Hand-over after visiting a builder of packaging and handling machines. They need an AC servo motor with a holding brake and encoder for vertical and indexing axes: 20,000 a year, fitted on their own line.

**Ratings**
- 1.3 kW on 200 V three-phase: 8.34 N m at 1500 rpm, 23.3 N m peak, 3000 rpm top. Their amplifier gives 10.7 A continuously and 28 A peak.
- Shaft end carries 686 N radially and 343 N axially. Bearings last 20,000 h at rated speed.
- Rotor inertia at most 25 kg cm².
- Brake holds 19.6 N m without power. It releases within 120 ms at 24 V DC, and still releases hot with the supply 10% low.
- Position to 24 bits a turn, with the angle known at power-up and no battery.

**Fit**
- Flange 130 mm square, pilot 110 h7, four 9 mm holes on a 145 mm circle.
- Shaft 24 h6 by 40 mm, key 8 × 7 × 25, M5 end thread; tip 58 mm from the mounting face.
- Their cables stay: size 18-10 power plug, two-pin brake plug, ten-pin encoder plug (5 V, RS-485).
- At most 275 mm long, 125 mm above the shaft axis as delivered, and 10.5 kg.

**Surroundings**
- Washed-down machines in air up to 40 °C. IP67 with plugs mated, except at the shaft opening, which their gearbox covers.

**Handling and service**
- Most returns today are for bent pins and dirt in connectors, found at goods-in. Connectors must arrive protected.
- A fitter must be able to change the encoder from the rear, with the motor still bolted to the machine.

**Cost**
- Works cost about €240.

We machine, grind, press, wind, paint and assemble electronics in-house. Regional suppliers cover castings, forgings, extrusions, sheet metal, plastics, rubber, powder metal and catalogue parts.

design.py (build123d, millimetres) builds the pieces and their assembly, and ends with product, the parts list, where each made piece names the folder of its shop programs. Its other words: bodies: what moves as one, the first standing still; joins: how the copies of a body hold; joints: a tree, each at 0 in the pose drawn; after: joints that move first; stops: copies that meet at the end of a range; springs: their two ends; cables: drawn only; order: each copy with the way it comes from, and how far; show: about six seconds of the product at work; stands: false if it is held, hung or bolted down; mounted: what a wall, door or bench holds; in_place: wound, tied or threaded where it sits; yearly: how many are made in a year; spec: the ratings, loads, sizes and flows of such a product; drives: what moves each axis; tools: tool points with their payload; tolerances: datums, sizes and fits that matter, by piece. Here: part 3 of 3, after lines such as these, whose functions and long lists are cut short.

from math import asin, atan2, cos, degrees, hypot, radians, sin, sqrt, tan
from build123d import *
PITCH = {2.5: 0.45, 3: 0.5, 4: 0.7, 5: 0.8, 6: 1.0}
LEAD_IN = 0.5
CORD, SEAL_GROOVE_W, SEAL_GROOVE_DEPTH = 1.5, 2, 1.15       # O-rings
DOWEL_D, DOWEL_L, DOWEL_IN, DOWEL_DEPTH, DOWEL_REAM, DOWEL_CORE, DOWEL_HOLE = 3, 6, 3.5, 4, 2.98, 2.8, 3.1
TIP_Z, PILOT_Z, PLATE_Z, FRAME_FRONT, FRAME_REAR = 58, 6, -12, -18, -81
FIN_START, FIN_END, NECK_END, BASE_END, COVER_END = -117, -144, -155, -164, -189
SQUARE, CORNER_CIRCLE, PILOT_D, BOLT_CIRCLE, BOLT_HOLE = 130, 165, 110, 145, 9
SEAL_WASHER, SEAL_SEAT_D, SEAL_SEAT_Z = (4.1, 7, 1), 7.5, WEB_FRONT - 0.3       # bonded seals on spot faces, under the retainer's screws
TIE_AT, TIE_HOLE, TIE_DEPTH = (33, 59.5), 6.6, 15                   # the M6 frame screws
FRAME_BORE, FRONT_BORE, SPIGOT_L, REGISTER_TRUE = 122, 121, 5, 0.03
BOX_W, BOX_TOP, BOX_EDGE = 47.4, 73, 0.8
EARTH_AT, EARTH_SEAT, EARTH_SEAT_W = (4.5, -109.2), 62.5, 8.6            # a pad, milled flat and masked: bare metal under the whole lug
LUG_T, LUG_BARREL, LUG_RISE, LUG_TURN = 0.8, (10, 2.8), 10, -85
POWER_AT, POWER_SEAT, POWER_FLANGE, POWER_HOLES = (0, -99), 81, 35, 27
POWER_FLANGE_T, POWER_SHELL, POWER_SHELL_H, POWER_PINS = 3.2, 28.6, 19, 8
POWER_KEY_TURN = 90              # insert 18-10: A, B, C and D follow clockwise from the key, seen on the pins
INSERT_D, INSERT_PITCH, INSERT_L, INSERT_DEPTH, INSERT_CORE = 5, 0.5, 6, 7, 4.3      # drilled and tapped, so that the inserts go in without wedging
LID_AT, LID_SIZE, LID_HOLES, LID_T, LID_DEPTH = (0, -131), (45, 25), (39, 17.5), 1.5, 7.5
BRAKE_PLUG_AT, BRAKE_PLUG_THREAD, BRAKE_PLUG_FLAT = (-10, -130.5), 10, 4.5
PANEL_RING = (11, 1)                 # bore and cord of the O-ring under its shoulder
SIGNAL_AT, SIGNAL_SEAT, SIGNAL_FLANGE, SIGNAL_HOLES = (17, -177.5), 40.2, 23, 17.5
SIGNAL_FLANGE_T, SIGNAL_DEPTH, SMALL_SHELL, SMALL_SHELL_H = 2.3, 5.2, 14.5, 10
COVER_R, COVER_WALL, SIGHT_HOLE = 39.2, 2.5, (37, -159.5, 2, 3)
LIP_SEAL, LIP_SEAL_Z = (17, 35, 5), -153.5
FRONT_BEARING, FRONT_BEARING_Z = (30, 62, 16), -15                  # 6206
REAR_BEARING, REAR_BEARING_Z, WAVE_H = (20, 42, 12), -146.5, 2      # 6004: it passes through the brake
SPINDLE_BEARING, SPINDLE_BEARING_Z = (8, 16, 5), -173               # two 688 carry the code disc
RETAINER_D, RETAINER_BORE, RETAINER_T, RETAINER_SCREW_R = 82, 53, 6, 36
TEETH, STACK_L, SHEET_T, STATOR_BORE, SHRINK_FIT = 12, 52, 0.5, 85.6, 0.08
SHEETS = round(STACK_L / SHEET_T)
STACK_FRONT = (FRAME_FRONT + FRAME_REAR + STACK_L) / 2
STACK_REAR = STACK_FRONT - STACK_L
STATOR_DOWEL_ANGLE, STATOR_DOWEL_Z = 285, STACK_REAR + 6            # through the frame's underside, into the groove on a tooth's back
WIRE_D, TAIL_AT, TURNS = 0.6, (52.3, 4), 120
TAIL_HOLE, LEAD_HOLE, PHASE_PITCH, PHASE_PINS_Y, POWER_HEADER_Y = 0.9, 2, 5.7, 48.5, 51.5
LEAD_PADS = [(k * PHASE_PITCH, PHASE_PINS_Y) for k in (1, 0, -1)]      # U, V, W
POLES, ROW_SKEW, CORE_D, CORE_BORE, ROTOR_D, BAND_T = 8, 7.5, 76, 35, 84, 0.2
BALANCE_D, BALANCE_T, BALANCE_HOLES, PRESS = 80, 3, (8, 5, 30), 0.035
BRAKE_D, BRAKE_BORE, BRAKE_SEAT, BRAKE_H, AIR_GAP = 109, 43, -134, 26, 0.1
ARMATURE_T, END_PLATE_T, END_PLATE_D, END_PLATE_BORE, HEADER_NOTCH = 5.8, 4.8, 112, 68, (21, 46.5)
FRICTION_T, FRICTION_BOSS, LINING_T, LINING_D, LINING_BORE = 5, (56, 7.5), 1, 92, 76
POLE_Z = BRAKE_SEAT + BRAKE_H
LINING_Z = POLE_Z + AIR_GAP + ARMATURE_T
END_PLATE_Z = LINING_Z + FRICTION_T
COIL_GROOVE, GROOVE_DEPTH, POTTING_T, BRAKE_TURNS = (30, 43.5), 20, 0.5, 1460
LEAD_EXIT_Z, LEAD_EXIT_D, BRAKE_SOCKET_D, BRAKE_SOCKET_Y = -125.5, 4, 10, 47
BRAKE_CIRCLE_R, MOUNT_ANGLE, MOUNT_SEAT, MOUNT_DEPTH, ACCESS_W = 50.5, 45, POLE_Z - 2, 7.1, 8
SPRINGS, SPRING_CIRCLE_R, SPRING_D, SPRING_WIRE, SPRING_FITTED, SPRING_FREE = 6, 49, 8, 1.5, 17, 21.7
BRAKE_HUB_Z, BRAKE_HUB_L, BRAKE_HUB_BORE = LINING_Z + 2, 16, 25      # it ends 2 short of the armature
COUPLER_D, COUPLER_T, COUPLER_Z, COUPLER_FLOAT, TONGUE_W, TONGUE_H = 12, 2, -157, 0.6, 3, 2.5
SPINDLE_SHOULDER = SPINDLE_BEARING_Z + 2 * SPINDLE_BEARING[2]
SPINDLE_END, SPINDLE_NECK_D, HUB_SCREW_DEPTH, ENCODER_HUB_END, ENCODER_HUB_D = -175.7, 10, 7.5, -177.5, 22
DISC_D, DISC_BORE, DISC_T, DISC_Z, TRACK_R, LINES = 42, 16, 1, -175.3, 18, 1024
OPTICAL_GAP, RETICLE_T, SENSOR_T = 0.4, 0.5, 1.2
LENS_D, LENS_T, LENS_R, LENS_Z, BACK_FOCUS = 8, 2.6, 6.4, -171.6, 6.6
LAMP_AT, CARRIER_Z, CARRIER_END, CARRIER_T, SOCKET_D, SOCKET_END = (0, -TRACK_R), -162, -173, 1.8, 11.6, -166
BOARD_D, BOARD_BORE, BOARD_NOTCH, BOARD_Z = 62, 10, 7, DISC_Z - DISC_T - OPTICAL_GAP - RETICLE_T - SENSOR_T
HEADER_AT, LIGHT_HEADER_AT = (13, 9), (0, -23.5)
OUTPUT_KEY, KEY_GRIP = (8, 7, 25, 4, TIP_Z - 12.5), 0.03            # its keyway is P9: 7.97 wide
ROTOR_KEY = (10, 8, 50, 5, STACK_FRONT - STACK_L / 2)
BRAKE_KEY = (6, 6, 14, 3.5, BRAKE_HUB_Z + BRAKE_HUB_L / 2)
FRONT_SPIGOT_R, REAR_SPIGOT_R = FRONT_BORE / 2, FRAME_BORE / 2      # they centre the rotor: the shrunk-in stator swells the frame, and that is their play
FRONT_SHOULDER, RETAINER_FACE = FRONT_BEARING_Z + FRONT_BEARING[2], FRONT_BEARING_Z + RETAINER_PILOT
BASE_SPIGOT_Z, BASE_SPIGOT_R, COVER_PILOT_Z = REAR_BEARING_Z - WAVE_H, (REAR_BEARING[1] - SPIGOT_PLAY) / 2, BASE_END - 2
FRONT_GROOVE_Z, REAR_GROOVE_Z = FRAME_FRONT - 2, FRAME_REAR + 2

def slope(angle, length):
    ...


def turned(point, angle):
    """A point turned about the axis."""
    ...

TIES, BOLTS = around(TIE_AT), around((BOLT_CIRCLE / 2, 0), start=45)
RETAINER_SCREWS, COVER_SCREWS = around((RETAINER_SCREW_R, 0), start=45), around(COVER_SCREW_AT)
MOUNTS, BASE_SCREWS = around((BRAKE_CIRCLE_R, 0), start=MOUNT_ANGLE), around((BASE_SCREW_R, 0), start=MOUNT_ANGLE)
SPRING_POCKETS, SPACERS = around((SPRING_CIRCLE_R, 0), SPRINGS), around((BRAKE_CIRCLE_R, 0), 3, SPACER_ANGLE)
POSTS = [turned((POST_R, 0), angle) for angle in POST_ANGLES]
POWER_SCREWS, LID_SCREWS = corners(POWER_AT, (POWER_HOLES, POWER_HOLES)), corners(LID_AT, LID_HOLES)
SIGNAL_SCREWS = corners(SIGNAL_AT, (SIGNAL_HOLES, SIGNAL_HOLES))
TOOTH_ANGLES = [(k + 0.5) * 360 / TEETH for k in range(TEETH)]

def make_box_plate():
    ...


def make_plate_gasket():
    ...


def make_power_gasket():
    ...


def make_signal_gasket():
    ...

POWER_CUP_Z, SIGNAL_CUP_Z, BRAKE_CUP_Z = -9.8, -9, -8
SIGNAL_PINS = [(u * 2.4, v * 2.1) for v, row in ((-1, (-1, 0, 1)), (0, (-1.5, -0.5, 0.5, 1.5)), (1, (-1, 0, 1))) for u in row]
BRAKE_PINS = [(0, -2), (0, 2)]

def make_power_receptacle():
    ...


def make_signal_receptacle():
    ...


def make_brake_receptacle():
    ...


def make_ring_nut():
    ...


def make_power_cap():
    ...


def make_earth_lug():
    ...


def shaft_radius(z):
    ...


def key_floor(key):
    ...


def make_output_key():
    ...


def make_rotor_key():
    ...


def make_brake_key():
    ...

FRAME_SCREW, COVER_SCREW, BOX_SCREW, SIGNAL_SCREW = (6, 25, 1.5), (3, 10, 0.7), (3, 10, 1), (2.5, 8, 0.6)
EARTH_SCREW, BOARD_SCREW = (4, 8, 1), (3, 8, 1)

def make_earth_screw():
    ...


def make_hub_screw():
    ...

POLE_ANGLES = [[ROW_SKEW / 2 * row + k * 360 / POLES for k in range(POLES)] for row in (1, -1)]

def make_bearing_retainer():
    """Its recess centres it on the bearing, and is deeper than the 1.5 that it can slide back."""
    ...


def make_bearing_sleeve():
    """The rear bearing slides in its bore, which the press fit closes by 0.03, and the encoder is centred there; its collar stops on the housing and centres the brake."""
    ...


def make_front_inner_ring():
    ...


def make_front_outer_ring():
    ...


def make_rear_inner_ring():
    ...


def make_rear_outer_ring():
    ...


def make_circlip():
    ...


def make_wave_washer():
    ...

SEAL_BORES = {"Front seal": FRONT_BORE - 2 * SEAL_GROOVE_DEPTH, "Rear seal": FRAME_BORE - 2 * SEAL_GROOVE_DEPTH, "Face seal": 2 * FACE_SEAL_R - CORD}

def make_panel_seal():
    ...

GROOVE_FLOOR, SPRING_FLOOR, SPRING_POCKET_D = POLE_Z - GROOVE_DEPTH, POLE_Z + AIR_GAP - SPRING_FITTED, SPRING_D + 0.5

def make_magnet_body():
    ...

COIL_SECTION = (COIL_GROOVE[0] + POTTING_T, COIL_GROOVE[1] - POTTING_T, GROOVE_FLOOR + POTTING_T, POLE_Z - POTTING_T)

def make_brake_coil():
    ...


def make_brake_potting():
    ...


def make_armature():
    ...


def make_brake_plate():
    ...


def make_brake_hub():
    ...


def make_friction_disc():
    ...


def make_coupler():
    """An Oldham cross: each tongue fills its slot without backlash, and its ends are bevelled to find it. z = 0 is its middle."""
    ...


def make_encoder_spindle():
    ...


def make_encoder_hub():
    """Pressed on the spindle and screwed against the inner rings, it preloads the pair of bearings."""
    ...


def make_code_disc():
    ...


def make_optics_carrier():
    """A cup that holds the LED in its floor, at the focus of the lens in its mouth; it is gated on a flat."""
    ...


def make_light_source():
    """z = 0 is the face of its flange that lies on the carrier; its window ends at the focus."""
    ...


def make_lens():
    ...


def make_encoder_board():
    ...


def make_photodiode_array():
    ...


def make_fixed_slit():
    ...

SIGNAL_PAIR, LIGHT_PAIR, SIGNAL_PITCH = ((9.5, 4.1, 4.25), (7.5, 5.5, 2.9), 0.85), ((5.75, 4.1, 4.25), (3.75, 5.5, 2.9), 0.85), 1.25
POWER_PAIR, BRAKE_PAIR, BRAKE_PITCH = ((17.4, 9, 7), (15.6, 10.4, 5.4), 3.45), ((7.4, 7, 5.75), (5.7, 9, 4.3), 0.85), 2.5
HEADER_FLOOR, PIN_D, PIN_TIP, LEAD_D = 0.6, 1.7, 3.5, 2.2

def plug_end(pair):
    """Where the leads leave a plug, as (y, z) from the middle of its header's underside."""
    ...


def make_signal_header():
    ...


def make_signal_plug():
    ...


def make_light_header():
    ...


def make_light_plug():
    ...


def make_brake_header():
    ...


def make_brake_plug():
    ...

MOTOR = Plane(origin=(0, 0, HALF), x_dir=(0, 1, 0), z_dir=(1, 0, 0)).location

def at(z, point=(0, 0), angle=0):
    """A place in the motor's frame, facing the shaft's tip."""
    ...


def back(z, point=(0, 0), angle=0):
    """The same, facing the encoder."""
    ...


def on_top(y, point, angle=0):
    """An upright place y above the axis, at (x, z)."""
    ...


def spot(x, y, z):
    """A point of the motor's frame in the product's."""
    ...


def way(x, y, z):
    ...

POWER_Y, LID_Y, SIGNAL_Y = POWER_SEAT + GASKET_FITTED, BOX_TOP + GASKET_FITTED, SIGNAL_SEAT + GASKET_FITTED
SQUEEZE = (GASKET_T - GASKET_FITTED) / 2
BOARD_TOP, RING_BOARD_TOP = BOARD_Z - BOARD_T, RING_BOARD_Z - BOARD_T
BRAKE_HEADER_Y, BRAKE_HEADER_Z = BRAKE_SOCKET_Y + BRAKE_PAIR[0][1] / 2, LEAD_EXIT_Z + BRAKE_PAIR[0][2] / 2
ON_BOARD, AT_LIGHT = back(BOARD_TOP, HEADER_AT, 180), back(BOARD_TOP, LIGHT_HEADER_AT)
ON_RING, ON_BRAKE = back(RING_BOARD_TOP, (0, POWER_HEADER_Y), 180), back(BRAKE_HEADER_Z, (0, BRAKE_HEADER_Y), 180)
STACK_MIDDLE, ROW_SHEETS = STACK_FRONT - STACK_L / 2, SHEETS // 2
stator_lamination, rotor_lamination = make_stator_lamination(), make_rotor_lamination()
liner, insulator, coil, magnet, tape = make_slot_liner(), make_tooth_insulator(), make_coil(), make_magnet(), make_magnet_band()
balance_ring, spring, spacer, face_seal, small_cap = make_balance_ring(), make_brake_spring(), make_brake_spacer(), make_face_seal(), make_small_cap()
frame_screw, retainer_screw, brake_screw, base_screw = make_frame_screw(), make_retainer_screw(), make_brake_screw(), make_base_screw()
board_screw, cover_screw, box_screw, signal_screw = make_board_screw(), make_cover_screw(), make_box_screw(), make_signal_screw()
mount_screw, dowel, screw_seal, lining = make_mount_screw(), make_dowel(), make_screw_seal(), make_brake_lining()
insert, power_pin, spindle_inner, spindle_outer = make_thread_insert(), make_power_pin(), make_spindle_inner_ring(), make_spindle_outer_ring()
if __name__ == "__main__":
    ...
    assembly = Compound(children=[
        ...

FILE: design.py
        on_top(key_floor(OUTPUT_KEY), (0, OUTPUT_KEY[4])) * make_output_key(),  # Output key-1
        on_top(key_floor(ROTOR_KEY), (0, ROTOR_KEY[4])) * make_rotor_key(),  # Rotor key-1
        on_top(key_floor(BRAKE_KEY), (0, BRAKE_KEY[4])) * make_brake_key(),  # Brake key-1
        *[at(z) * balance_ring for z in (STACK_FRONT, STACK_REAR - BALANCE_T)],  # Balance ring
        *[at(STACK_FRONT - (k + 1) * SHEET_T) * rotor_lamination for k in range(ROW_SHEETS)],  # Rotor lamination
        *[back(STACK_MIDDLE - k * SHEET_T, angle=180) * rotor_lamination for k in range(ROW_SHEETS)],  # Rotor lamination
        *[at(z, angle=a) * magnet for z, row in zip((STACK_MIDDLE, STACK_REAR), POLE_ANGLES) for a in row],  # Magnet
        *[at(z + 0.5, angle=row[0]) * tape for z, row in zip((STACK_MIDDLE, STACK_REAR), POLE_ANGLES)],  # Magnet band
        at(FRONT_BEARING_Z) * make_front_inner_ring(),  # Front inner ring-1
        at(FRONT_BEARING_Z) * make_front_outer_ring(),  # Front outer ring-1
        at(FRONT_SHOULDER) * make_circlip(),  # Circlip-1
        at(RETAINER_FACE - RETAINER_T) * make_bearing_retainer(),  # Bearing retainer-1

        *[at(SEAL_SEAT_Z, p) * screw_seal for p in RETAINER_SCREWS],  # Screw seal
        *[at(SEAL_SEAT_Z + SEAL_WASHER[2], p) * retainer_screw for p in RETAINER_SCREWS],  # Retainer screw
        MOTOR * make_bearing_sleeve(),  # Bearing sleeve-1
        at(REAR_BEARING_Z) * make_rear_inner_ring(),  # Rear inner ring-1
        at(REAR_BEARING_Z) * make_rear_outer_ring(),  # Rear outer ring-1
        at(BASE_SPIGOT_Z) * make_wave_washer(),  # Wave washer-1

        MOTOR * make_magnet_body(),  # Magnet body-1
        MOTOR * make_brake_coil(),  # Brake coil-1
        MOTOR * make_brake_potting(),  # Brake potting-1
        *[at(SPRING_FLOOR, p) * spring for p in SPRING_POCKETS],  # Brake spring
        at(POLE_Z + AIR_GAP) * make_armature(),  # Armature-1
        at(LINING_Z + FRICTION_T / 2) * make_friction_disc(),  # Friction disc-1
        *[at(z) * lining for z in (LINING_Z, END_PLATE_Z - LINING_T)],  # Brake lining
        at(END_PLATE_Z) * make_brake_plate(),  # Brake plate-1
        *[at(POLE_Z, p) * spacer for p in SPACERS],  # Brake spacer
        *[at(END_PLATE_Z + END_PLATE_T - 0.02, p) * brake_screw for p in SPACERS],  # Brake screw
        *[at(MOUNT_SEAT, p) * mount_screw for p in MOUNTS],  # Mount screw
        at(BRAKE_HUB_Z) * make_brake_hub(),  # Brake hub-1
        ON_BRAKE * make_brake_header(),  # Brake header-1
        ON_BRAKE * make_brake_plug(),  # Brake plug-1

        at(COUPLER_Z) * make_coupler(),  # Coupler-1
        MOTOR * make_encoder_spindle(),  # Encoder spindle-1
        *[at(SPINDLE_SHOULDER - k * SPINDLE_BEARING[2]) * spindle_inner for k in (1, 2)],  # Spindle inner ring
        *[at(SPINDLE_SHOULDER - k * SPINDLE_BEARING[2]) * spindle_outer for k in (1, 2)],  # Spindle outer ring
        back(CARRIER_Z, LAMP_AT) * make_optics_carrier(),  # Optics carrier-1
        back(CARRIER_Z, LAMP_AT) * make_light_source(),  # Light source-1
        back(LENS_Z, LAMP_AT) * make_lens(),  # Lens-1
        MOTOR * make_encoder_hub(),  # Encoder hub-1
        at(DISC_Z - DISC_T) * make_code_disc(),  # Code disc-1
        back(ENCODER_HUB_END) * make_hub_screw(),  # Hub screw-1
        back(BOARD_Z, angle=180) * make_encoder_board(),  # Encoder board-1
        at(BOARD_Z, LAMP_AT) * make_photodiode_array(),  # Photodiode array-1
        at(BOARD_Z + SENSOR_T, LAMP_AT) * make_fixed_slit(),  # Fixed slit-1
        ON_BOARD * make_signal_header(),  # Signal header-1
        ON_BOARD * make_signal_plug(),  # Signal plug-1
        AT_LIGHT * make_light_header(),  # Light header-1
        AT_LIGHT * make_light_plug(),  # Light plug-1
        *[back(BOARD_TOP, p) * board_screw for p in POSTS],  # Board screw

        *[on_top(POWER_SEAT - 0.2, p) * insert for p in POWER_SCREWS],  # Thread insert
        on_top(EARTH_SEAT, EARTH_AT, LUG_TURN) * make_earth_lug(),  # Earth lug-1
        on_top(EARTH_SEAT + LUG_T, EARTH_AT) * make_earth_screw(),  # Earth screw-1
        on_top(POWER_SEAT - SQUEEZE, POWER_AT) * make_power_gasket(),  # Power gasket-1
        on_top(POWER_Y, POWER_AT, POWER_KEY_TURN) * make_power_receptacle(),  # Power receptacle-1
        *[on_top(POWER_Y + POWER_FLANGE_T, p) * box_screw for p in POWER_SCREWS],  # Box screw
        on_top(BOX_TOP - SQUEEZE, LID_AT) * make_plate_gasket(),  # Plate gasket-1
        on_top(LID_Y, LID_AT) * make_box_plate(),  # Box plate-1
        on_top(LID_Y, BRAKE_PLUG_AT) * make_brake_receptacle(),  # Brake receptacle-1
        on_top(LID_Y + LID_T + 0.375, BRAKE_PLUG_AT) * make_panel_seal(),  # Panel seal-1
        on_top(LID_Y, BRAKE_PLUG_AT) * make_ring_nut(),  # Ring nut-1
        *[on_top(LID_Y + LID_T, p) * box_screw for p in LID_SCREWS],  # Box screw
        on_top(SIGNAL_SEAT - SQUEEZE, SIGNAL_AT) * make_signal_gasket(),  # Signal gasket-1
        on_top(SIGNAL_Y, SIGNAL_AT) * make_signal_receptacle(),  # Signal receptacle-1
        *[on_top(SIGNAL_Y + SIGNAL_FLANGE_T, p) * signal_screw for p in SIGNAL_SCREWS],  # Signal screw
        on_top(POWER_Y + POWER_FLANGE_T, POWER_AT) * make_power_cap(),  # Power cap-1
        on_top(LID_Y + LID_T, BRAKE_PLUG_AT) * small_cap,  # Small cap-1
        on_top(SIGNAL_Y + SIGNAL_FLANGE_T, SIGNAL_AT) * small_cap,  # Small cap-2
    ])


# ---------------------------------------------------------------- product

FRONT, REAR, ABOVE, BELOW = [1, 0, 0], [-1, 0, 0], [0, 0, 1], [0, 0, -1]


def copies(name, last, first=1):
    return [f"{name}-{k}" for k in range(first, last + 1)]


def put(names, side=None, travel=0):
    return {"put": [names] if isinstance(names, str) else names, **({"from": side, "travel": travel} if side else {})}


def made(name, material, finish, **more):
    return {name: {"folder": name.lower().replace(" ", "_"), "material": material, "finish": finish, **more}}


def bought(name, what, material, finish, grams, **more):
    return {name: {"bought": what, "material": material, "finish": finish, "grams": grams, **more}}


def thread(d, start, end, male=False, pitch=None):
    return {"male": male, "d": d, "pitch": pitch or PITCH[d], "from": list(start), "to": list(end)}


def axial(d, points, start, end):
    return [thread(d, (*p, start), (*p, end)) for p in points]


def upright(d, points, y, depth):
    return [thread(d, (x, y, z), (x, y - depth, z)) for x, z in points]


def sems(name, head, size, grams, washers="spring washer"):
    d, length, washer = size
    return bought(name, f"{head} M{d}x{length} with captive {washers}", "steel", "zinc steel", grams,
                  threads=[thread(d, (0, 0, 0), (0, 0, washer - length), male=True)])


def stack(tooth):
    return copies("Stator lamination", (tooth + 1) * SHEETS, tooth * SHEETS + 1)


def pair(name, tooth):
    return copies(name, 2 * tooth + 2, 2 * tooth + 1)


def wound_tooth(k):
    """Stack a tooth, line its slots, cap its ends and wind it."""
    sheets, liners, insulators = stack(k), pair("Slot liner", k), pair("Tooth insulator", k)
    return {"group": f"tooth {k + 1}", "steps": [
        put(sheets[0]), *[put(sheet, FRONT, 5) for sheet in sheets[1:]],
        *[put(liner, way(*turned((0, side), TOOTH_ANGLES[k]), 0), 15) for liner, side in zip(liners, (1, -1))],
        put(insulators[0], FRONT, 10), put(insulators[1], REAR, 10), {"put": [f"Coil-{k + 1}"], "in_place": "wound"}]}


def tooth_joins(k):
    """Bonding varnish holds the stack, and the dip varnish all that lies on it. The frame is shrunk on over retaining adhesive,
    which carries the torque once a frame 60 K warmer has lost the interference; the dowel backs it up with 380 N at the peak."""
    sheets, liners, insulators, coil = stack(k), pair("Slot liner", k), pair("Tooth insulator", k), f"Coil-{k + 1}"
    return [*[[a, b, "glue"] for a, b in zip(sheets, sheets[1:])], [insulators[0], sheets[-1], "glue"], [insulators[1], sheets[0], "glue"],
            *[[coil, other, "glue"] for other in liners + insulators], [coil, "Connection board-1", "solder"],
            [sheets[SHEETS // 3], "Frame-1", "glue"]]


def lead(d, colour, *points):
    """A wire through points of the motor's frame, each with its direction."""
    return {"d": d, "finish": f"{colour} plastic", "through": [["stator", spot(*p), way(*toward)] for p, toward in points]}


ROTOR_SHEETS = copies("Rotor lamination", SHEETS)
CUP_Y, CUP = POWER_Y + POWER_CUP_Z, POWER_PINS / 2
# The ways of U, V, W and earth to the cups A, B, C and D, as (x, y, along the shaft from the pocket's middle, heading, climb), with bends of 7
POCKET_WAYS = [[(11.4, 69.2, 3.4, -50, 14), (7.8, 68.8, -10.8, -145, -6), (-11, 68.6, -7.2, 115, 0), (-9.4, 69.6, 9.2, 30, 6), (CUP, CUP_Y, CUP, -80, 19)],
               [(7.2, 70.6, 7.2, -25, 24), (7.6, 70.4, -8.6, -140, -8), (-7, 68.4, -6.8, 120, 3), (-CUP, CUP_Y, CUP, 25, 33)],
               [(3.2, 69, 5.8, -10, -6), (8, 68, -5.4, -123, 8), (-CUP, CUP_Y, -CUP, 110, 8)],
               [(-11.8, 65, -2.4, 90, -3), (-4.4, 64.4, 4.6, -3, 0), (CUP, CUP_Y, -CUP, -85, 42)]]
POWER_HEADER = f"board header, 3 poles at {PHASE_PITCH}, side entry, 600 V 23 A, 30 A for 5 s, 125 C"
# 5 V, 0 V, data, /data, frame: colour and pin, as the amplifier's encoder cable has them. The pins count from 1, row by row
HARNESS = [("red", 4), ("black", 9), ("blue", 1), ("white", 2), ("green", 10)]
HARNESS_RISE = (-1, 1.5, 0, 0, 1)      # where the wires cross on the way to their cups
RISING, FALLING, BACKWARD = (0, 1, 0), (0, -1, 0), (0, 0, -1)


def pocket_lead(k, colour, *start):
    """Round the power pocket to its cup, so that the receptacle can be held aside while plug and lug go in."""
    points = [((POWER_AT[0] + x, y, POWER_AT[1] + along), (cos(radians(heading)), slope(climb, 1), sin(radians(heading))))
              for x, y, along, heading, climb in POCKET_WAYS[k]]
    return lead(LEAD_D, colour, *start, *points)


def phase_lead(k, colour):
    y, z = plug_end(POWER_PAIR)
    return pocket_lead(k, colour, *[((LEAD_PADS[k][0], POWER_HEADER_Y + out, RING_BOARD_TOP - z), RISING) for out in (PIN_TIP, y)])


def earth_lead():
    (along, across), toward = turned((LUG_BARREL[0], 0), LUG_TURN), turned((1, 0), LUG_TURN)
    return pocket_lead(3, "green", ((EARTH_AT[0] + across, EARTH_SEAT + LUG_BARREL[1], EARTH_AT[1] + along), (toward[1], 0, toward[0])))


def brake_lead(side):
    """From the plug once round the pocket under the box plate, so that the plate can be lifted."""
    (y, z), apart = plug_end(BRAKE_PAIR), side * 0.7
    y, z = BRAKE_HEADER_Y + y, BRAKE_HEADER_Z - z
    return lead(1.2, "blue", ((side * BRAKE_PITCH / 2, y, z), RISING), ((6, y + 5.5 - apart, z), (1, 0, 0)),
                ((12, y + 5.5 - apart, LID_AT[1]), BACKWARD), ((5, y + 4 - apart, LID_AT[1] - 6), (-1, -0.1, 0.2)),
                ((BRAKE_PLUG_AT[0] - side * BRAKE_PINS[1][1], LID_Y + BRAKE_CUP_Z, BRAKE_PLUG_AT[1]), (-0.4, 1, 0.1)))


def coil_end(side):
    """From the brake coil to the back of its header."""
    return lead(1.2, "blue", ((side * 0.7, COIL_SECTION[1], LEAD_EXIT_Z), RISING), ((side * 0.8, BRAKE_SOCKET_Y, LEAD_EXIT_Z), RISING))


def light_lead(side):
    """From the LED through the slot of its socket, and round the board's rim to the plug."""
    (y, z), x, start, rim = plug_end(LIGHT_PAIR), side * SIGNAL_PITCH / 2, CARRIER_Z + 2, -BOARD_D / 2 - 2
    return lead(0.7, "red" if side > 0 else "black", ((2 * x, LAMP_AT[1], start), FALLING), ((x, rim + 4, start), FALLING), ((x, rim, start - 4), BACKWARD),
                ((x, rim, BOARD_TOP - z + 4), BACKWARD), ((x, LIGHT_HEADER_AT[1] - y, BOARD_TOP - z), RISING))


def signal_wire(k, colour, pin):
    """Once round the inside of the board's screws, so that the cover can be drawn off and unplugged."""
    (y, start), out, z = plug_end(SIGNAL_PAIR), (k - 2) * SIGNAL_PITCH, COVER_END + COVER_WALL + 2.5
    along, across = SIGNAL_PINS[pin - 1]
    return lead(0.8, colour, ((HEADER_AT[0] + out, HEADER_AT[1] + y, BOARD_TOP - start), RISING), ((5, 19.5 + 0.7 * out, z), (-1, 0, 0)),
                ((-16 - 0.7 * out, 2, z), FALLING), ((0, -16 - 0.7 * out, z), (1, 0, 0)), ((21 + 0.7 * out, 6, z), RISING), ((19 + 0.7 * out, 22, z + HARNESS_RISE[k]), (-0.2, 1, 0.2)),
                ((SIGNAL_AT[0] + across, SIGNAL_Y + SIGNAL_CUP_Z, SIGNAL_AT[1] + along), RISING))


product = {
    "name": "AC servo motor 1.3 kW, 200 V, with holding brake and 24-bit encoder",
    "yearly": 20000,
    "pieces": {
        **made("Frame", "aluminium 6063-T6", "black paint",
               threads=axial(6, TIES, FRAME_FRONT, FRAME_FRONT - TIE_DEPTH) + axial(6, TIES, FRAME_REAR, FRAME_REAR + TIE_DEPTH)),
        **made("Front flange", "aluminium A380", "black paint"),
        **made("Rear housing", "aluminium A380", "black paint"),
        **made("Encoder base", "aluminium A380", "black paint"),
        **made("Encoder cover", "aluminium A380", "black paint"),
        **made("Box plate", "steel DC01", "black paint"),
        **made("Stator lamination", "electrical steel M400-50A", "steel"),
        **made("Slot liner", "PET", "white plastic"),  # heat-set polyester film between two plies of aramid paper (NMN, class F)
        **made("Tooth insulator", "PBT-GF30 V0", "#d9c9a0 plastic"),
        **made("Connection board", "FR4", "green plastic"),
        **made("Shaft", "steel C45", "steel"),
        **made("Rotor lamination", "electrical steel M400-50A", "steel"),
        **made("Balance ring", "stainless steel 304", "stainless steel"),
        **made("Bearing retainer", "mild steel S235", "zinc steel"),
        **made("Bearing sleeve", "steel C45", "steel"),
        **made("Magnet body", "mild steel S235", "zinc steel"),
        **made("Brake spring", "spring steel", "steel"),
        **made("Armature", "mild steel S235", "steel"),
        **made("Brake plate", "mild steel S235", "steel"),
        **made("Brake spacer", "sintered steel", "steel"),
        **made("Brake hub", "sintered steel", "steel"),
        **made("Friction disc", "bakelite", "#2e2620 plastic"),  # only the linings on it rub; glass-filled phenolic
        **made("Coupler", "PPS-GF40", "black plastic"),
        **made("Encoder spindle", "stainless steel 303", "stainless steel"),
        **made("Encoder hub", "aluminium 6061-T6", "aluminium"),
        **made("Optics carrier", "PBT-GF30 V0", "black plastic"),
        **made("Encoder board", "FR4", "green plastic"),
        **made("Plate gasket", "rubber NBR", "black rubber"),
        **made("Power cap", "TPE", "black plastic"),
        **made("Small cap", "TPE", "black plastic"),
        **bought("Coil", f"enamelled copper wire {WIRE_D} mm class H, {TURNS} turns wound on the stator tooth", "copper", "copper", 49),
        **bought("Magnet", "neodymium arc magnet N42SH, nickel-plated", "steel", "nickel", 16),
        **bought("Magnet band", "glass-fibre epoxy banding tape 0.2 x 25", "plastic", "#d8d2a8 plastic", 2.5),
        **bought("Brake coil", f"self-bonding enamelled copper wire 0.355 mm, {BRAKE_TURNS} turns in layers, 59 ohm: brake coil 24 V 10 W", "copper", "copper", 305),
        **bought("Brake lining", f"brake lining ring {LINING_D} x {LINING_BORE} x {LINING_T}, ground, for holding brakes: static friction 0.4 on steel, 0.35 at least, to 200 C",
                 "friction lining", "#8a6a42 plastic", 4),
        **bought("Brake potting", "epoxy potting resin class F", "plastic", "black plastic", 8),
        **bought("Front inner ring", "ball bearing 6206 2RS C3, 30 x 62 x 16", "steel", "steel", 60),
        **bought("Front outer ring", "ball bearing 6206 2RS C3, 30 x 62 x 16", "steel", "steel", 140),
        "Rear inner ring": {"bought": "BEARING 6004"},  # sealed, C3
        "Rear outer ring": {"bought": "BEARING 6004"},
        "Spindle inner ring": {"bought": "BEARING 688"},  # sealed, P5, a pair matched back to back
        "Spindle outer ring": {"bought": "BEARING 688"},
        "Dowel": {"bought": f"ISO2338 {DOWEL_D}x{DOWEL_L}"},
        **bought("Screw seal", "bonded seal M4, 4.1 x 7 x 1: a steel washer with an NBR lip", "steel", "zinc steel", 0.2),
        **bought("Wave washer", "wave spring washer for a 42 mm bearing, free height 2.9, 130 N at 2", "spring steel", "steel", 2, flexible=True),
        **{name: {"bought": f"ORING {bore:g}x{CORD}", "material": "rubber NBR"} for name, bore in SEAL_BORES.items()},
        "Panel seal": {"bought": "ORING {}x{}".format(*PANEL_RING), "material": "rubber NBR"},
        **bought("Circlip", "circlip DIN 471 30 x 1.5", "spring steel", "blackened steel", 3.3, flexible=True),
        **bought("Dust seal", "shaft lip seal {} x {} x {} NBR".format(*LIP_SEAL), "rubber NBR", "black rubber", 6),
        **bought("Output key", "parallel key DIN 6885 B 8 x 7 x 25", "steel", "steel", 11),
        **bought("Rotor key", "parallel key DIN 6885 A 10 x 8 x 50", "steel", "steel", 30),
        **bought("Brake key", "parallel key DIN 6885 A 6 x 6 x 14", "steel", "steel", 3.5),
        # The three tracks beat against each other once and 32 times a turn: the angle is known at power-up, to 10 bits of lines and 14 within a line
        **bought("Code disc", f"chromed glass code disc 42 x 16 x 1, absolute over one turn: nonius tracks of {LINES}, {LINES - 1} and {LINES - 32} lines", "glass", "chrome", 3),
        **bought("Fixed slit", "chromed glass reticle 4.5 x 4.5 for three nonius tracks", "glass", "chrome", 0.1),
        **bought("Photodiode array", "nonius photodiode array with amplifiers, three differential sine and cosine pairs, 400 kHz, 3.3 V, 16 pins, 125 C", "plastic", "black plastic", 0.1),
        **bought("Light source", "point-source infrared LED 3 mm, flat window, emitter 0.15 mm, 850 nm, 20 mA, 0.03 W, 105 C", "plastic", "clear", 0.2),
        **bought("Lens", f"moulded glass aspheric collimating lens {LENS_D} mm, focal length 8, back focus {BACK_FOCUS}", "glass", "clear", 0.3),
        **bought("Signal header", f"board header, 5 poles at {SIGNAL_PITCH}, side entry, 105 C", "plastic", "white plastic", 0.2),
        **bought("Signal plug", f"crimp plug, 5 poles at {SIGNAL_PITCH}, keyed and latching, 105 C", "plastic", "white plastic", 0.1),
        **bought("Light header", f"board header, 2 poles at {SIGNAL_PITCH}, side entry, 105 C", "plastic", "white plastic", 0.1),
        **bought("Light plug", f"crimp plug, 2 poles at {SIGNAL_PITCH}, keyed and latching, 105 C", "plastic", "white plastic", 0.1),
        **bought("Power header", POWER_HEADER, "plastic", "black plastic", 1.2),
        **bought("Power pin", POWER_HEADER, "copper", "tin", 0.2),
        **bought("Power plug", f"crimp plug, 3 poles at {PHASE_PITCH}, keyed and latching, 600 V 23 A, 30 A for 5 s, 125 C", "plastic", "black plastic", 3),
        **bought("Brake header", f"header, 2 poles at {BRAKE_PITCH}, with solder cups, 250 V 3 A, 125 C", "plastic", "white plastic", 0.3),
        **bought("Brake plug", f"crimp plug, 2 poles at {BRAKE_PITCH}, keyed and latching, 250 V 3 A, 125 C", "plastic", "white plastic", 0.3),
        **bought("Power receptacle", "circular receptacle CE05-2A18-10P, the sealed MS size 18-10, 4 pins, 500 V 23 A, IP67", "aluminium", "black paint", 30),
        **bought("Power gasket", "flange gasket for receptacle size 18, NBR 1 mm", "rubber NBR", "black rubber", 0.6),
        **bought("Signal receptacle", "circular receptacle CM10-R10P, 10 pins, IP67", "zinc", "black paint", 12),
        **bought("Signal gasket", "flange gasket for receptacle CM10, NBR 1 mm", "rubber NBR", "black rubber", 0.4),
        **bought("Brake receptacle", "circular receptacle for CM10 plugs, 2 pins, 24 V 5 A, IP67, nut-mounted", "zinc", "black paint", 8,
                 threads=[thread(BRAKE_PLUG_THREAD, (0, 0, 0), (0, 0, -4.5), True, 0.75)]),
        **bought("Ring nut", "slotted ring nut M10 x 0.75", "brass", "nickel", 2, threads=[thread(BRAKE_PLUG_THREAD, (0, 0, 0), (0, 0, -4), False, 0.75)]),
        **bought("Thread insert", f"screw-in threaded insert M3 x {INSERT_L}, outer thread M{INSERT_D} x {INSERT_PITCH}, with locking adhesive", "steel", "zinc steel", 0.5,
                 threads=[thread(INSERT_D, (0, 0, 0), (0, 0, -INSERT_L), True, INSERT_PITCH), thread(3, (0, 0, 0), (0, 0, -INSERT_L))]),
        **bought("Earth lug", "crimp ring terminal 2-4, for 2 mm2 and M4", "copper", "tin", 0.5),
        **sems("Frame screw", "socket cap screw", FRAME_SCREW, 9),
        **sems("Cover screw", "socket cap screw", COVER_SCREW, 1.1),
        **sems("Box screw", "cross-recessed pan head screw", BOX_SCREW, 1),
        **sems("Earth screw", "cross-recessed pan head screw", EARTH_SCREW, 1.8, "toothed lock washer"),
        **sems("Board screw", "cross-recessed pan head screw", BOARD_SCREW, 1, "spring washer and 7 mm plain washer"),
        **sems("Signal screw", "cross-recessed pan head screw", SIGNAL_SCREW, 0.5),
        "Retainer screw": {"bought": "ISO4762 M4x20"},
        "Brake screw": {"bought": "ISO10642 M4x25"},
        "Mount screw": {"bought": "ISO4762 M4x30"},
        "Base screw": {"bought": "ISO4762 M3x10"},
        "Hub screw": {"bought": "ISO4762 M3x8"},
    },
    "bodies": {
        "stator": ["Frame-1"],
        "rotor": ["Shaft-1", "Output key-1", "Rotor key-1", "Brake key-1", *copies("Balance ring", 2), *ROTOR_SHEETS, *copies("Magnet", 2 * POLES),
                  *copies("Magnet band", 2), "Front inner ring-1", "Circlip-1", "Rear inner ring-1", "Brake hub-1",
                  "Coupler-1", "Encoder spindle-1", *copies("Spindle inner ring", 2), "Encoder hub-1", "Code disc-1", "Hub screw-1"],
        "armature": ["Armature-1"],
        "disc": ["Friction disc-1", *copies("Brake lining", 2)],
    },
    "joins": [
        *[join for k in range(TEETH) for join in tooth_joins(k)],
        *[[a, b, "glue"] for a, b in zip(ROTOR_SHEETS, ROTOR_SHEETS[1:])],
        *[[sheet, "Shaft-1", "press"] for sheet in ROTOR_SHEETS[ROW_SHEETS // 2::ROW_SHEETS]],
        *[[f"Magnet-{k + 1}", ROTOR_SHEETS[k // POLES * ROW_SHEETS + ROW_SHEETS // 2], "glue"] for k in range(2 * POLES)],
        *[[f"Magnet-{k + 1}", f"Magnet band-{k // POLES + 1}", "glue"] for k in range(2 * POLES)],
        # The output key is driven in between the two flanks of its keyway, not gripped all round
        *[[name, "Shaft-1", "press"] for name in (*copies("Balance ring", 2), "Front inner ring-1", "Rear inner ring-1", "Brake hub-1", "Output key-1")],
        *[[dowel, name, "press"] for dowel, name in zip(copies("Dowel", 4), ("Frame-1", "Front flange-1", "Magnet body-1", "Rear housing-1"))],
        ["Bearing sleeve-1", "Rear housing-1", "press"], *[[pin, "Connection board-1", "solder"] for pin in copies("Power pin", 3)],
        ["Brake coil-1", "Brake potting-1", "glue"], ["Brake potting-1", "Magnet body-1", "glue"], ["Brake header-1", "Magnet body-1", "glue"],
        *[[lining, "Friction disc-1", "glue"] for lining in copies("Brake lining", 2)],
        *[[name, "Encoder spindle-1", "press"] for name in (*copies("Spindle inner ring", 2), "Encoder hub-1")],
        *[[name, "Encoder base-1", "glue"] for name in (*copies("Spindle outer ring", 2), "Optics carrier-1")],
        ["Dust seal-1", "Encoder base-1", "press"], ["Light source-1", "Optics carrier-1", "glue"], ["Lens-1", "Optics carrier-1", "glue"],
        ["Code disc-1", "Encoder hub-1", "glue"], ["Fixed slit-1", "Photodiode array-1", "glue"],
        *[[name, "Encoder board-1", "solder"] for name in ("Photodiode array-1", "Signal header-1", "Light header-1")],
        *[[f"{name} plug-1", f"{name} header-1", "press"] for name in ("Signal", "Light", "Power", "Brake")],  # the plugs latch
        ["Power cap-1", "Power receptacle-1", "press"], ["Small cap-1", "Brake receptacle-1", "press"], ["Small cap-2", "Signal receptacle-1", "press"],
    ],
    "joints": [
        {"name": "shaft", "type": "hinge", "on": "stator", "moves": "rotor", "at": spot(0, 0, 0), "axis": FRONT, "after": {"brake": -AIR_GAP}},
        {"name": "brake", "type": "slide", "on": "stator", "moves": "armature", "at": spot(0, 0, POLE_Z + AIR_GAP), "axis": FRONT, "range": [-AIR_GAP, 0]},
        {"name": "disc float", "type": "slide", "on": "rotor", "moves": "disc", "at": spot(0, 0, LINING_Z), "axis": FRONT, "range": [-AIR_GAP, 0],
         "after": {"brake": -AIR_GAP}},
    ],
    "stops": [
        {"joint": "brake", "at": -AIR_GAP, "between": ["Armature-1", "Magnet body-1"]},
        {"joint": "brake", "at": 0, "between": ["Armature-1", "Brake lining-1"]},
        {"joint": "disc float", "at": 0, "between": ["Brake lining-2", "Brake plate-1"]},
        {"joint": "disc float", "at": -AIR_GAP, "between": ["Brake lining-1", "Armature-1"]},
    ],
    # Six springs of 126 N on two linings of mean radius 42.1 hold 25.5 N m at a friction of 0.4, and 22.3 at its least, 0.35; 19.6 is rated.
    # At 120 C and 21.6 V the coil has 385 At: against the springs' 757 N it pulls 1500 N over the new gap and 920 N over 0.2, and lifts up to 0.23.
    "springs": [{"copy": f"Brake spring-{k + 1}", "from": ["stator", spot(*p, SPRING_FLOOR)], "to": ["armature", spot(*p, POLE_Z + AIR_GAP)]}
                for k, p in enumerate(SPRING_POCKETS)],
    # 120 turns a coil, four coils in parallel and 1 mWb a pole give 0.88 N m/A: 10.7 A rated, 28 A peak, 3000 rpm at most.
    "drives": [{"joint": "shaft", "by": ["Coil-1", "Magnet-1"], "rated": 8.34, "peak": 23.3, "speed": 18000, "brake": True}],
    "tools": [{"on": "Shaft-1", "at": spot(0, 0, TIP_Z), "payload_kg": 70}],
    # Supply, all from the amplifier's cabinet, which has the fuses and the overload trip, and whose stop circuit takes the torque off and drops the brake:
    #   200 V three-phase, 10.7 A (28 A peak): power receptacle A, B, C - 2 mm2 leads - plug - header - connection board - twelve coils in star
    #   earth: power receptacle D - 2 mm2 lead - ring lug on an M4 screw of its own, on a milled and masked seat in the rear housing
    #   24 V DC, 0.41 A, from the brake relay: brake receptacle - two leads - plug - header in the magnet body - brake coil
    #   5 V DC, 0.1 A, and the RS-485 pair: signal receptacle - harness - plug - encoder board, which clamps the pair with a TVS array and feeds the LED with 13 mA through a plug
    #   shield: signal receptacle - harness - plug - encoder board - its plated mounting hole - screw and milled post of the encoder base
    "cables": [
        *[phase_lead(k, colour) for k, colour in enumerate(("red", "white", "blue"))], earth_lead(),
        *[wire(side) for wire in (brake_lead, coil_end, light_lead) for side in (-1, 1)],
        *[signal_wire(k, *core) for k, core in enumerate(HARNESS)],
    ],
    "order": [
        *[wound_tooth(k) for k in range(TEETH)],
        {"group": "star point", "steps": [put("Connection board-1"), put(["Power header-1", *copies("Power pin", 3)], REAR, 5)]},
        {"group": "stator", "steps": [put("@tooth 1"), *[put(f"@tooth {k + 1}", REAR, 80) for k in range(1, TEETH)], put("@star point", REAR, 10)]},
        put("Frame-1"), put("Dowel-1", way(*turned((1, 0), STATOR_DOWEL_ANGLE), 0), 10), put("@stator", REAR, 90),
        {"group": "flange", "steps": [put("Front flange-1"), put("Dowel-2", REAR, 18), put("Front seal-1", REAR, 10)]},
        {"group": "rotor", "steps": [
            put("Shaft-1"), put("Balance ring-1", REAR, 160), put("Rotor key-1", ABOVE, 15), *[put(sheet, REAR, 160) for sheet in ROTOR_SHEETS],
            put("Balance ring-2", REAR, 110),
            *[put(f"Magnet-{k + 1}", way(*turned((1, 0), a), 0), 15) for k, a in enumerate(POLE_ANGLES[0] + POLE_ANGLES[1])],
            {"put": copies("Magnet band", 2), "in_place": "wound"},
            put("Bearing retainer-1", FRONT, 85), put(["Front inner ring-1", "Front outer ring-1"], FRONT, 85), put("Circlip-1", FRONT, 65),
            put("Brake key-1", ABOVE, 15), put("Brake hub-1", REAR, 90), put(["Rear inner ring-1", "Rear outer ring-1"], REAR, 30),
            # The flange goes on in the open, while a gripper holds the retainer by its flats.
            put("@flange", FRONT, 90), put(copies("Screw seal", 4), FRONT, 10), put(copies("Retainer screw", 4), FRONT, 70)]},
        put("@rotor", FRONT, 160), put(copies("Frame screw", 4), FRONT, 40),
        {"group": "lined disc", "steps": [put("Friction disc-1"), put("Brake lining-1", REAR, 5), put("Brake lining-2", FRONT, 12)]},
        {"group": "brake", "steps": [  # the disc is centred on a mandrel, and stays so once the springs clamp it
            put("Magnet body-1"), put("Dowel-3", REAR, 8), put("Brake coil-1", FRONT, 25), put("Brake header-1", ABOVE, 12), {"put": ["Brake potting-1"], "in_place": "poured"},
            put(copies("Brake spring", SPRINGS), FRONT, 25), put(copies("Brake spacer", 3), FRONT, 15),
            put("Armature-1", FRONT, 20), put("@lined disc", FRONT, 15), put("Brake plate-1", FRONT, 10), put(copies("Brake screw", 3), FRONT, 35)]},
        {"group": "housing", "steps": [put("Rear housing-1"), put("Bearing sleeve-1", FRONT, 85), put("Dowel-4", REAR, 8), put("@brake", FRONT, 75),
                                       put(copies("Mount screw", 4), FRONT, 70), put("Rear seal-1", FRONT, 10), put(copies("Thread insert", 4), ABOVE, 12)]},
        # The rear bearing enters its sleeve 7.5 before the hub meets the disc; the shaft is free, and the pointed teeth turn it into mesh.
        put("@housing", REAR, 100), put(copies("Frame screw", 8, 5), REAR, 60), put("Wave washer-1", REAR, 25), put("Coupler-1", REAR, 10),
        {"group": "optics", "steps": [put("Optics carrier-1"), put("Light source-1", FRONT, 10), put("Lens-1", REAR, 5)]},
        {"group": "board", "steps": [put("Encoder board-1"), put("Photodiode array-1", FRONT, 5), put("Fixed slit-1", FRONT, 5),
                                     put(["Signal header-1", "Light header-1"], REAR, 5)]},
        {"group": "encoder", "steps": [  # built and calibrated on the bench
            put("Encoder base-1"), *[put([f"Spindle inner ring-{k}", f"Spindle outer ring-{k}"], REAR, 20) for k in (1, 2)], put("Encoder spindle-1", FRONT, 30),
            put("Dust seal-1", FRONT, 12), put("@optics", REAR, 22), put("Encoder hub-1", REAR, 10), put("Hub screw-1", REAR, 15), put("Code disc-1", REAR, 8),
            put("@board", REAR, 10), put(copies("Board screw", 3), REAR, 25), put("Light plug-1", BELOW, 8), put("Face seal-1", FRONT, 8), put("Face seal-2", REAR, 22)]},
        # The coupler fits two ways, half a turn apart, which are alike to eight poles. With the brake lifted and the rotor
        # locked by direct current, the angle that the encoder reads is stored in its memory as the poles' offset.
        put("@encoder", REAR, 25), put(copies("Base screw", 4), REAR, 40), put("Signal plug-1", ABOVE, 8),
        {"group": "cover", "steps": [put("Encoder cover-1"), put("Signal gasket-1", ABOVE, 5), put("Signal receptacle-1", ABOVE, 15),
                                     put(copies("Signal screw", 4), ABOVE, 25)]},
        put("@cover", REAR, 25), put(copies("Cover screw", 4), REAR, 35),
        # Each receptacle comes with its leads and plug, which is pushed home through the opening that the receptacle then closes.
        put("Power plug-1", ABOVE, 40), put("Earth lug-1", ABOVE, 25), put("Earth screw-1", ABOVE, 30), put("Brake plug-1", ABOVE, 30),
        put("Power gasket-1", ABOVE, 5), put("Power receptacle-1", ABOVE, 15), put(copies("Box screw", 4), ABOVE, 35),
        {"group": "brake inlet", "steps": [put("Brake receptacle-1"), put("Panel seal-1", BELOW, 12), put("Box plate-1", BELOW, 12), put("Ring nut-1", BELOW, 12)]},

        put("Plate gasket-1", ABOVE, 35), put("@brake inlet", ABOVE, 45), put(copies("Box screw", 8, 5), ABOVE, 45),
        put("Output key-1", ABOVE, 10), put(["Power cap-1", *copies("Small cap", 2)], ABOVE, 25),
    ],
    "show": [
        {"move": {"brake": -AIR_GAP, "disc float": -AIR_GAP / 2}, "seconds": 0.3}, {"move": {"shaft": 720}, "seconds": 2},
        {"move": {"shaft": 810}, "seconds": 0.5}, {"move": {"shaft": 900}, "seconds": 0.5}, {"move": {"shaft": 990}, "seconds": 0.5},
        {"move": {"shaft": 0}, "seconds": 2}, {"move": {"brake": 0, "disc float": 0}, "seconds": 0.3},
    ],
    "tolerances": {
        "Frame": {"features": [{"at": [FRONT_BORE / 2, 0, FRONT_GROOVE_Z], "size": "JS7", "position": REGISTER_TRUE},
                               {"at": [FRAME_BORE / 2, 0, REAR_GROOVE_Z], "size": "JS7", "position": REGISTER_TRUE}]},
        "Front flange": {"features": [{"at": [FRONT_SPIGOT_R, 0, FRAME_FRONT - LEAD_IN], "size": "js6", "position": REGISTER_TRUE}]},
        "Rear housing": {"features": [{"at": [REAR_SPIGOT_R, 0, FRAME_REAR + LEAD_IN], "size": "js6", "position": REGISTER_TRUE}]},
        "Shaft": {"features": [{"at": [shaft_radius(z), 0, z], "size": "h6"} for z in (ROTOR_KEY[4], BRAKE_KEY[4])]},
    },
    "stands": False,
    "mounted": ["Front flange-1"],
    "spec": {
        "size": [TIP_Z - COVER_END, SQUARE, None], "grams": 9000, "volts": 200, "watts": 1300,
        "ip": 67,  # with the plugs mated, and except at the shaft opening: this is the version without an oil seal
        "mates": [["Front flange-1", f"PCD {BOLT_CIRCLE}"], ["Shaft-1", "M5"]],
        "loads": [{"on": "Shaft-1", "newtons": 686, "way": BELOW, "at": spot(0, 0, TIP_Z)}, {"on": "Shaft-1", "newtons": 343, "way": REAR, "at": spot(0, 0, TIP_Z)},
                  {"joint": "shaft", "newton_metres": 23.3}],
    },
}
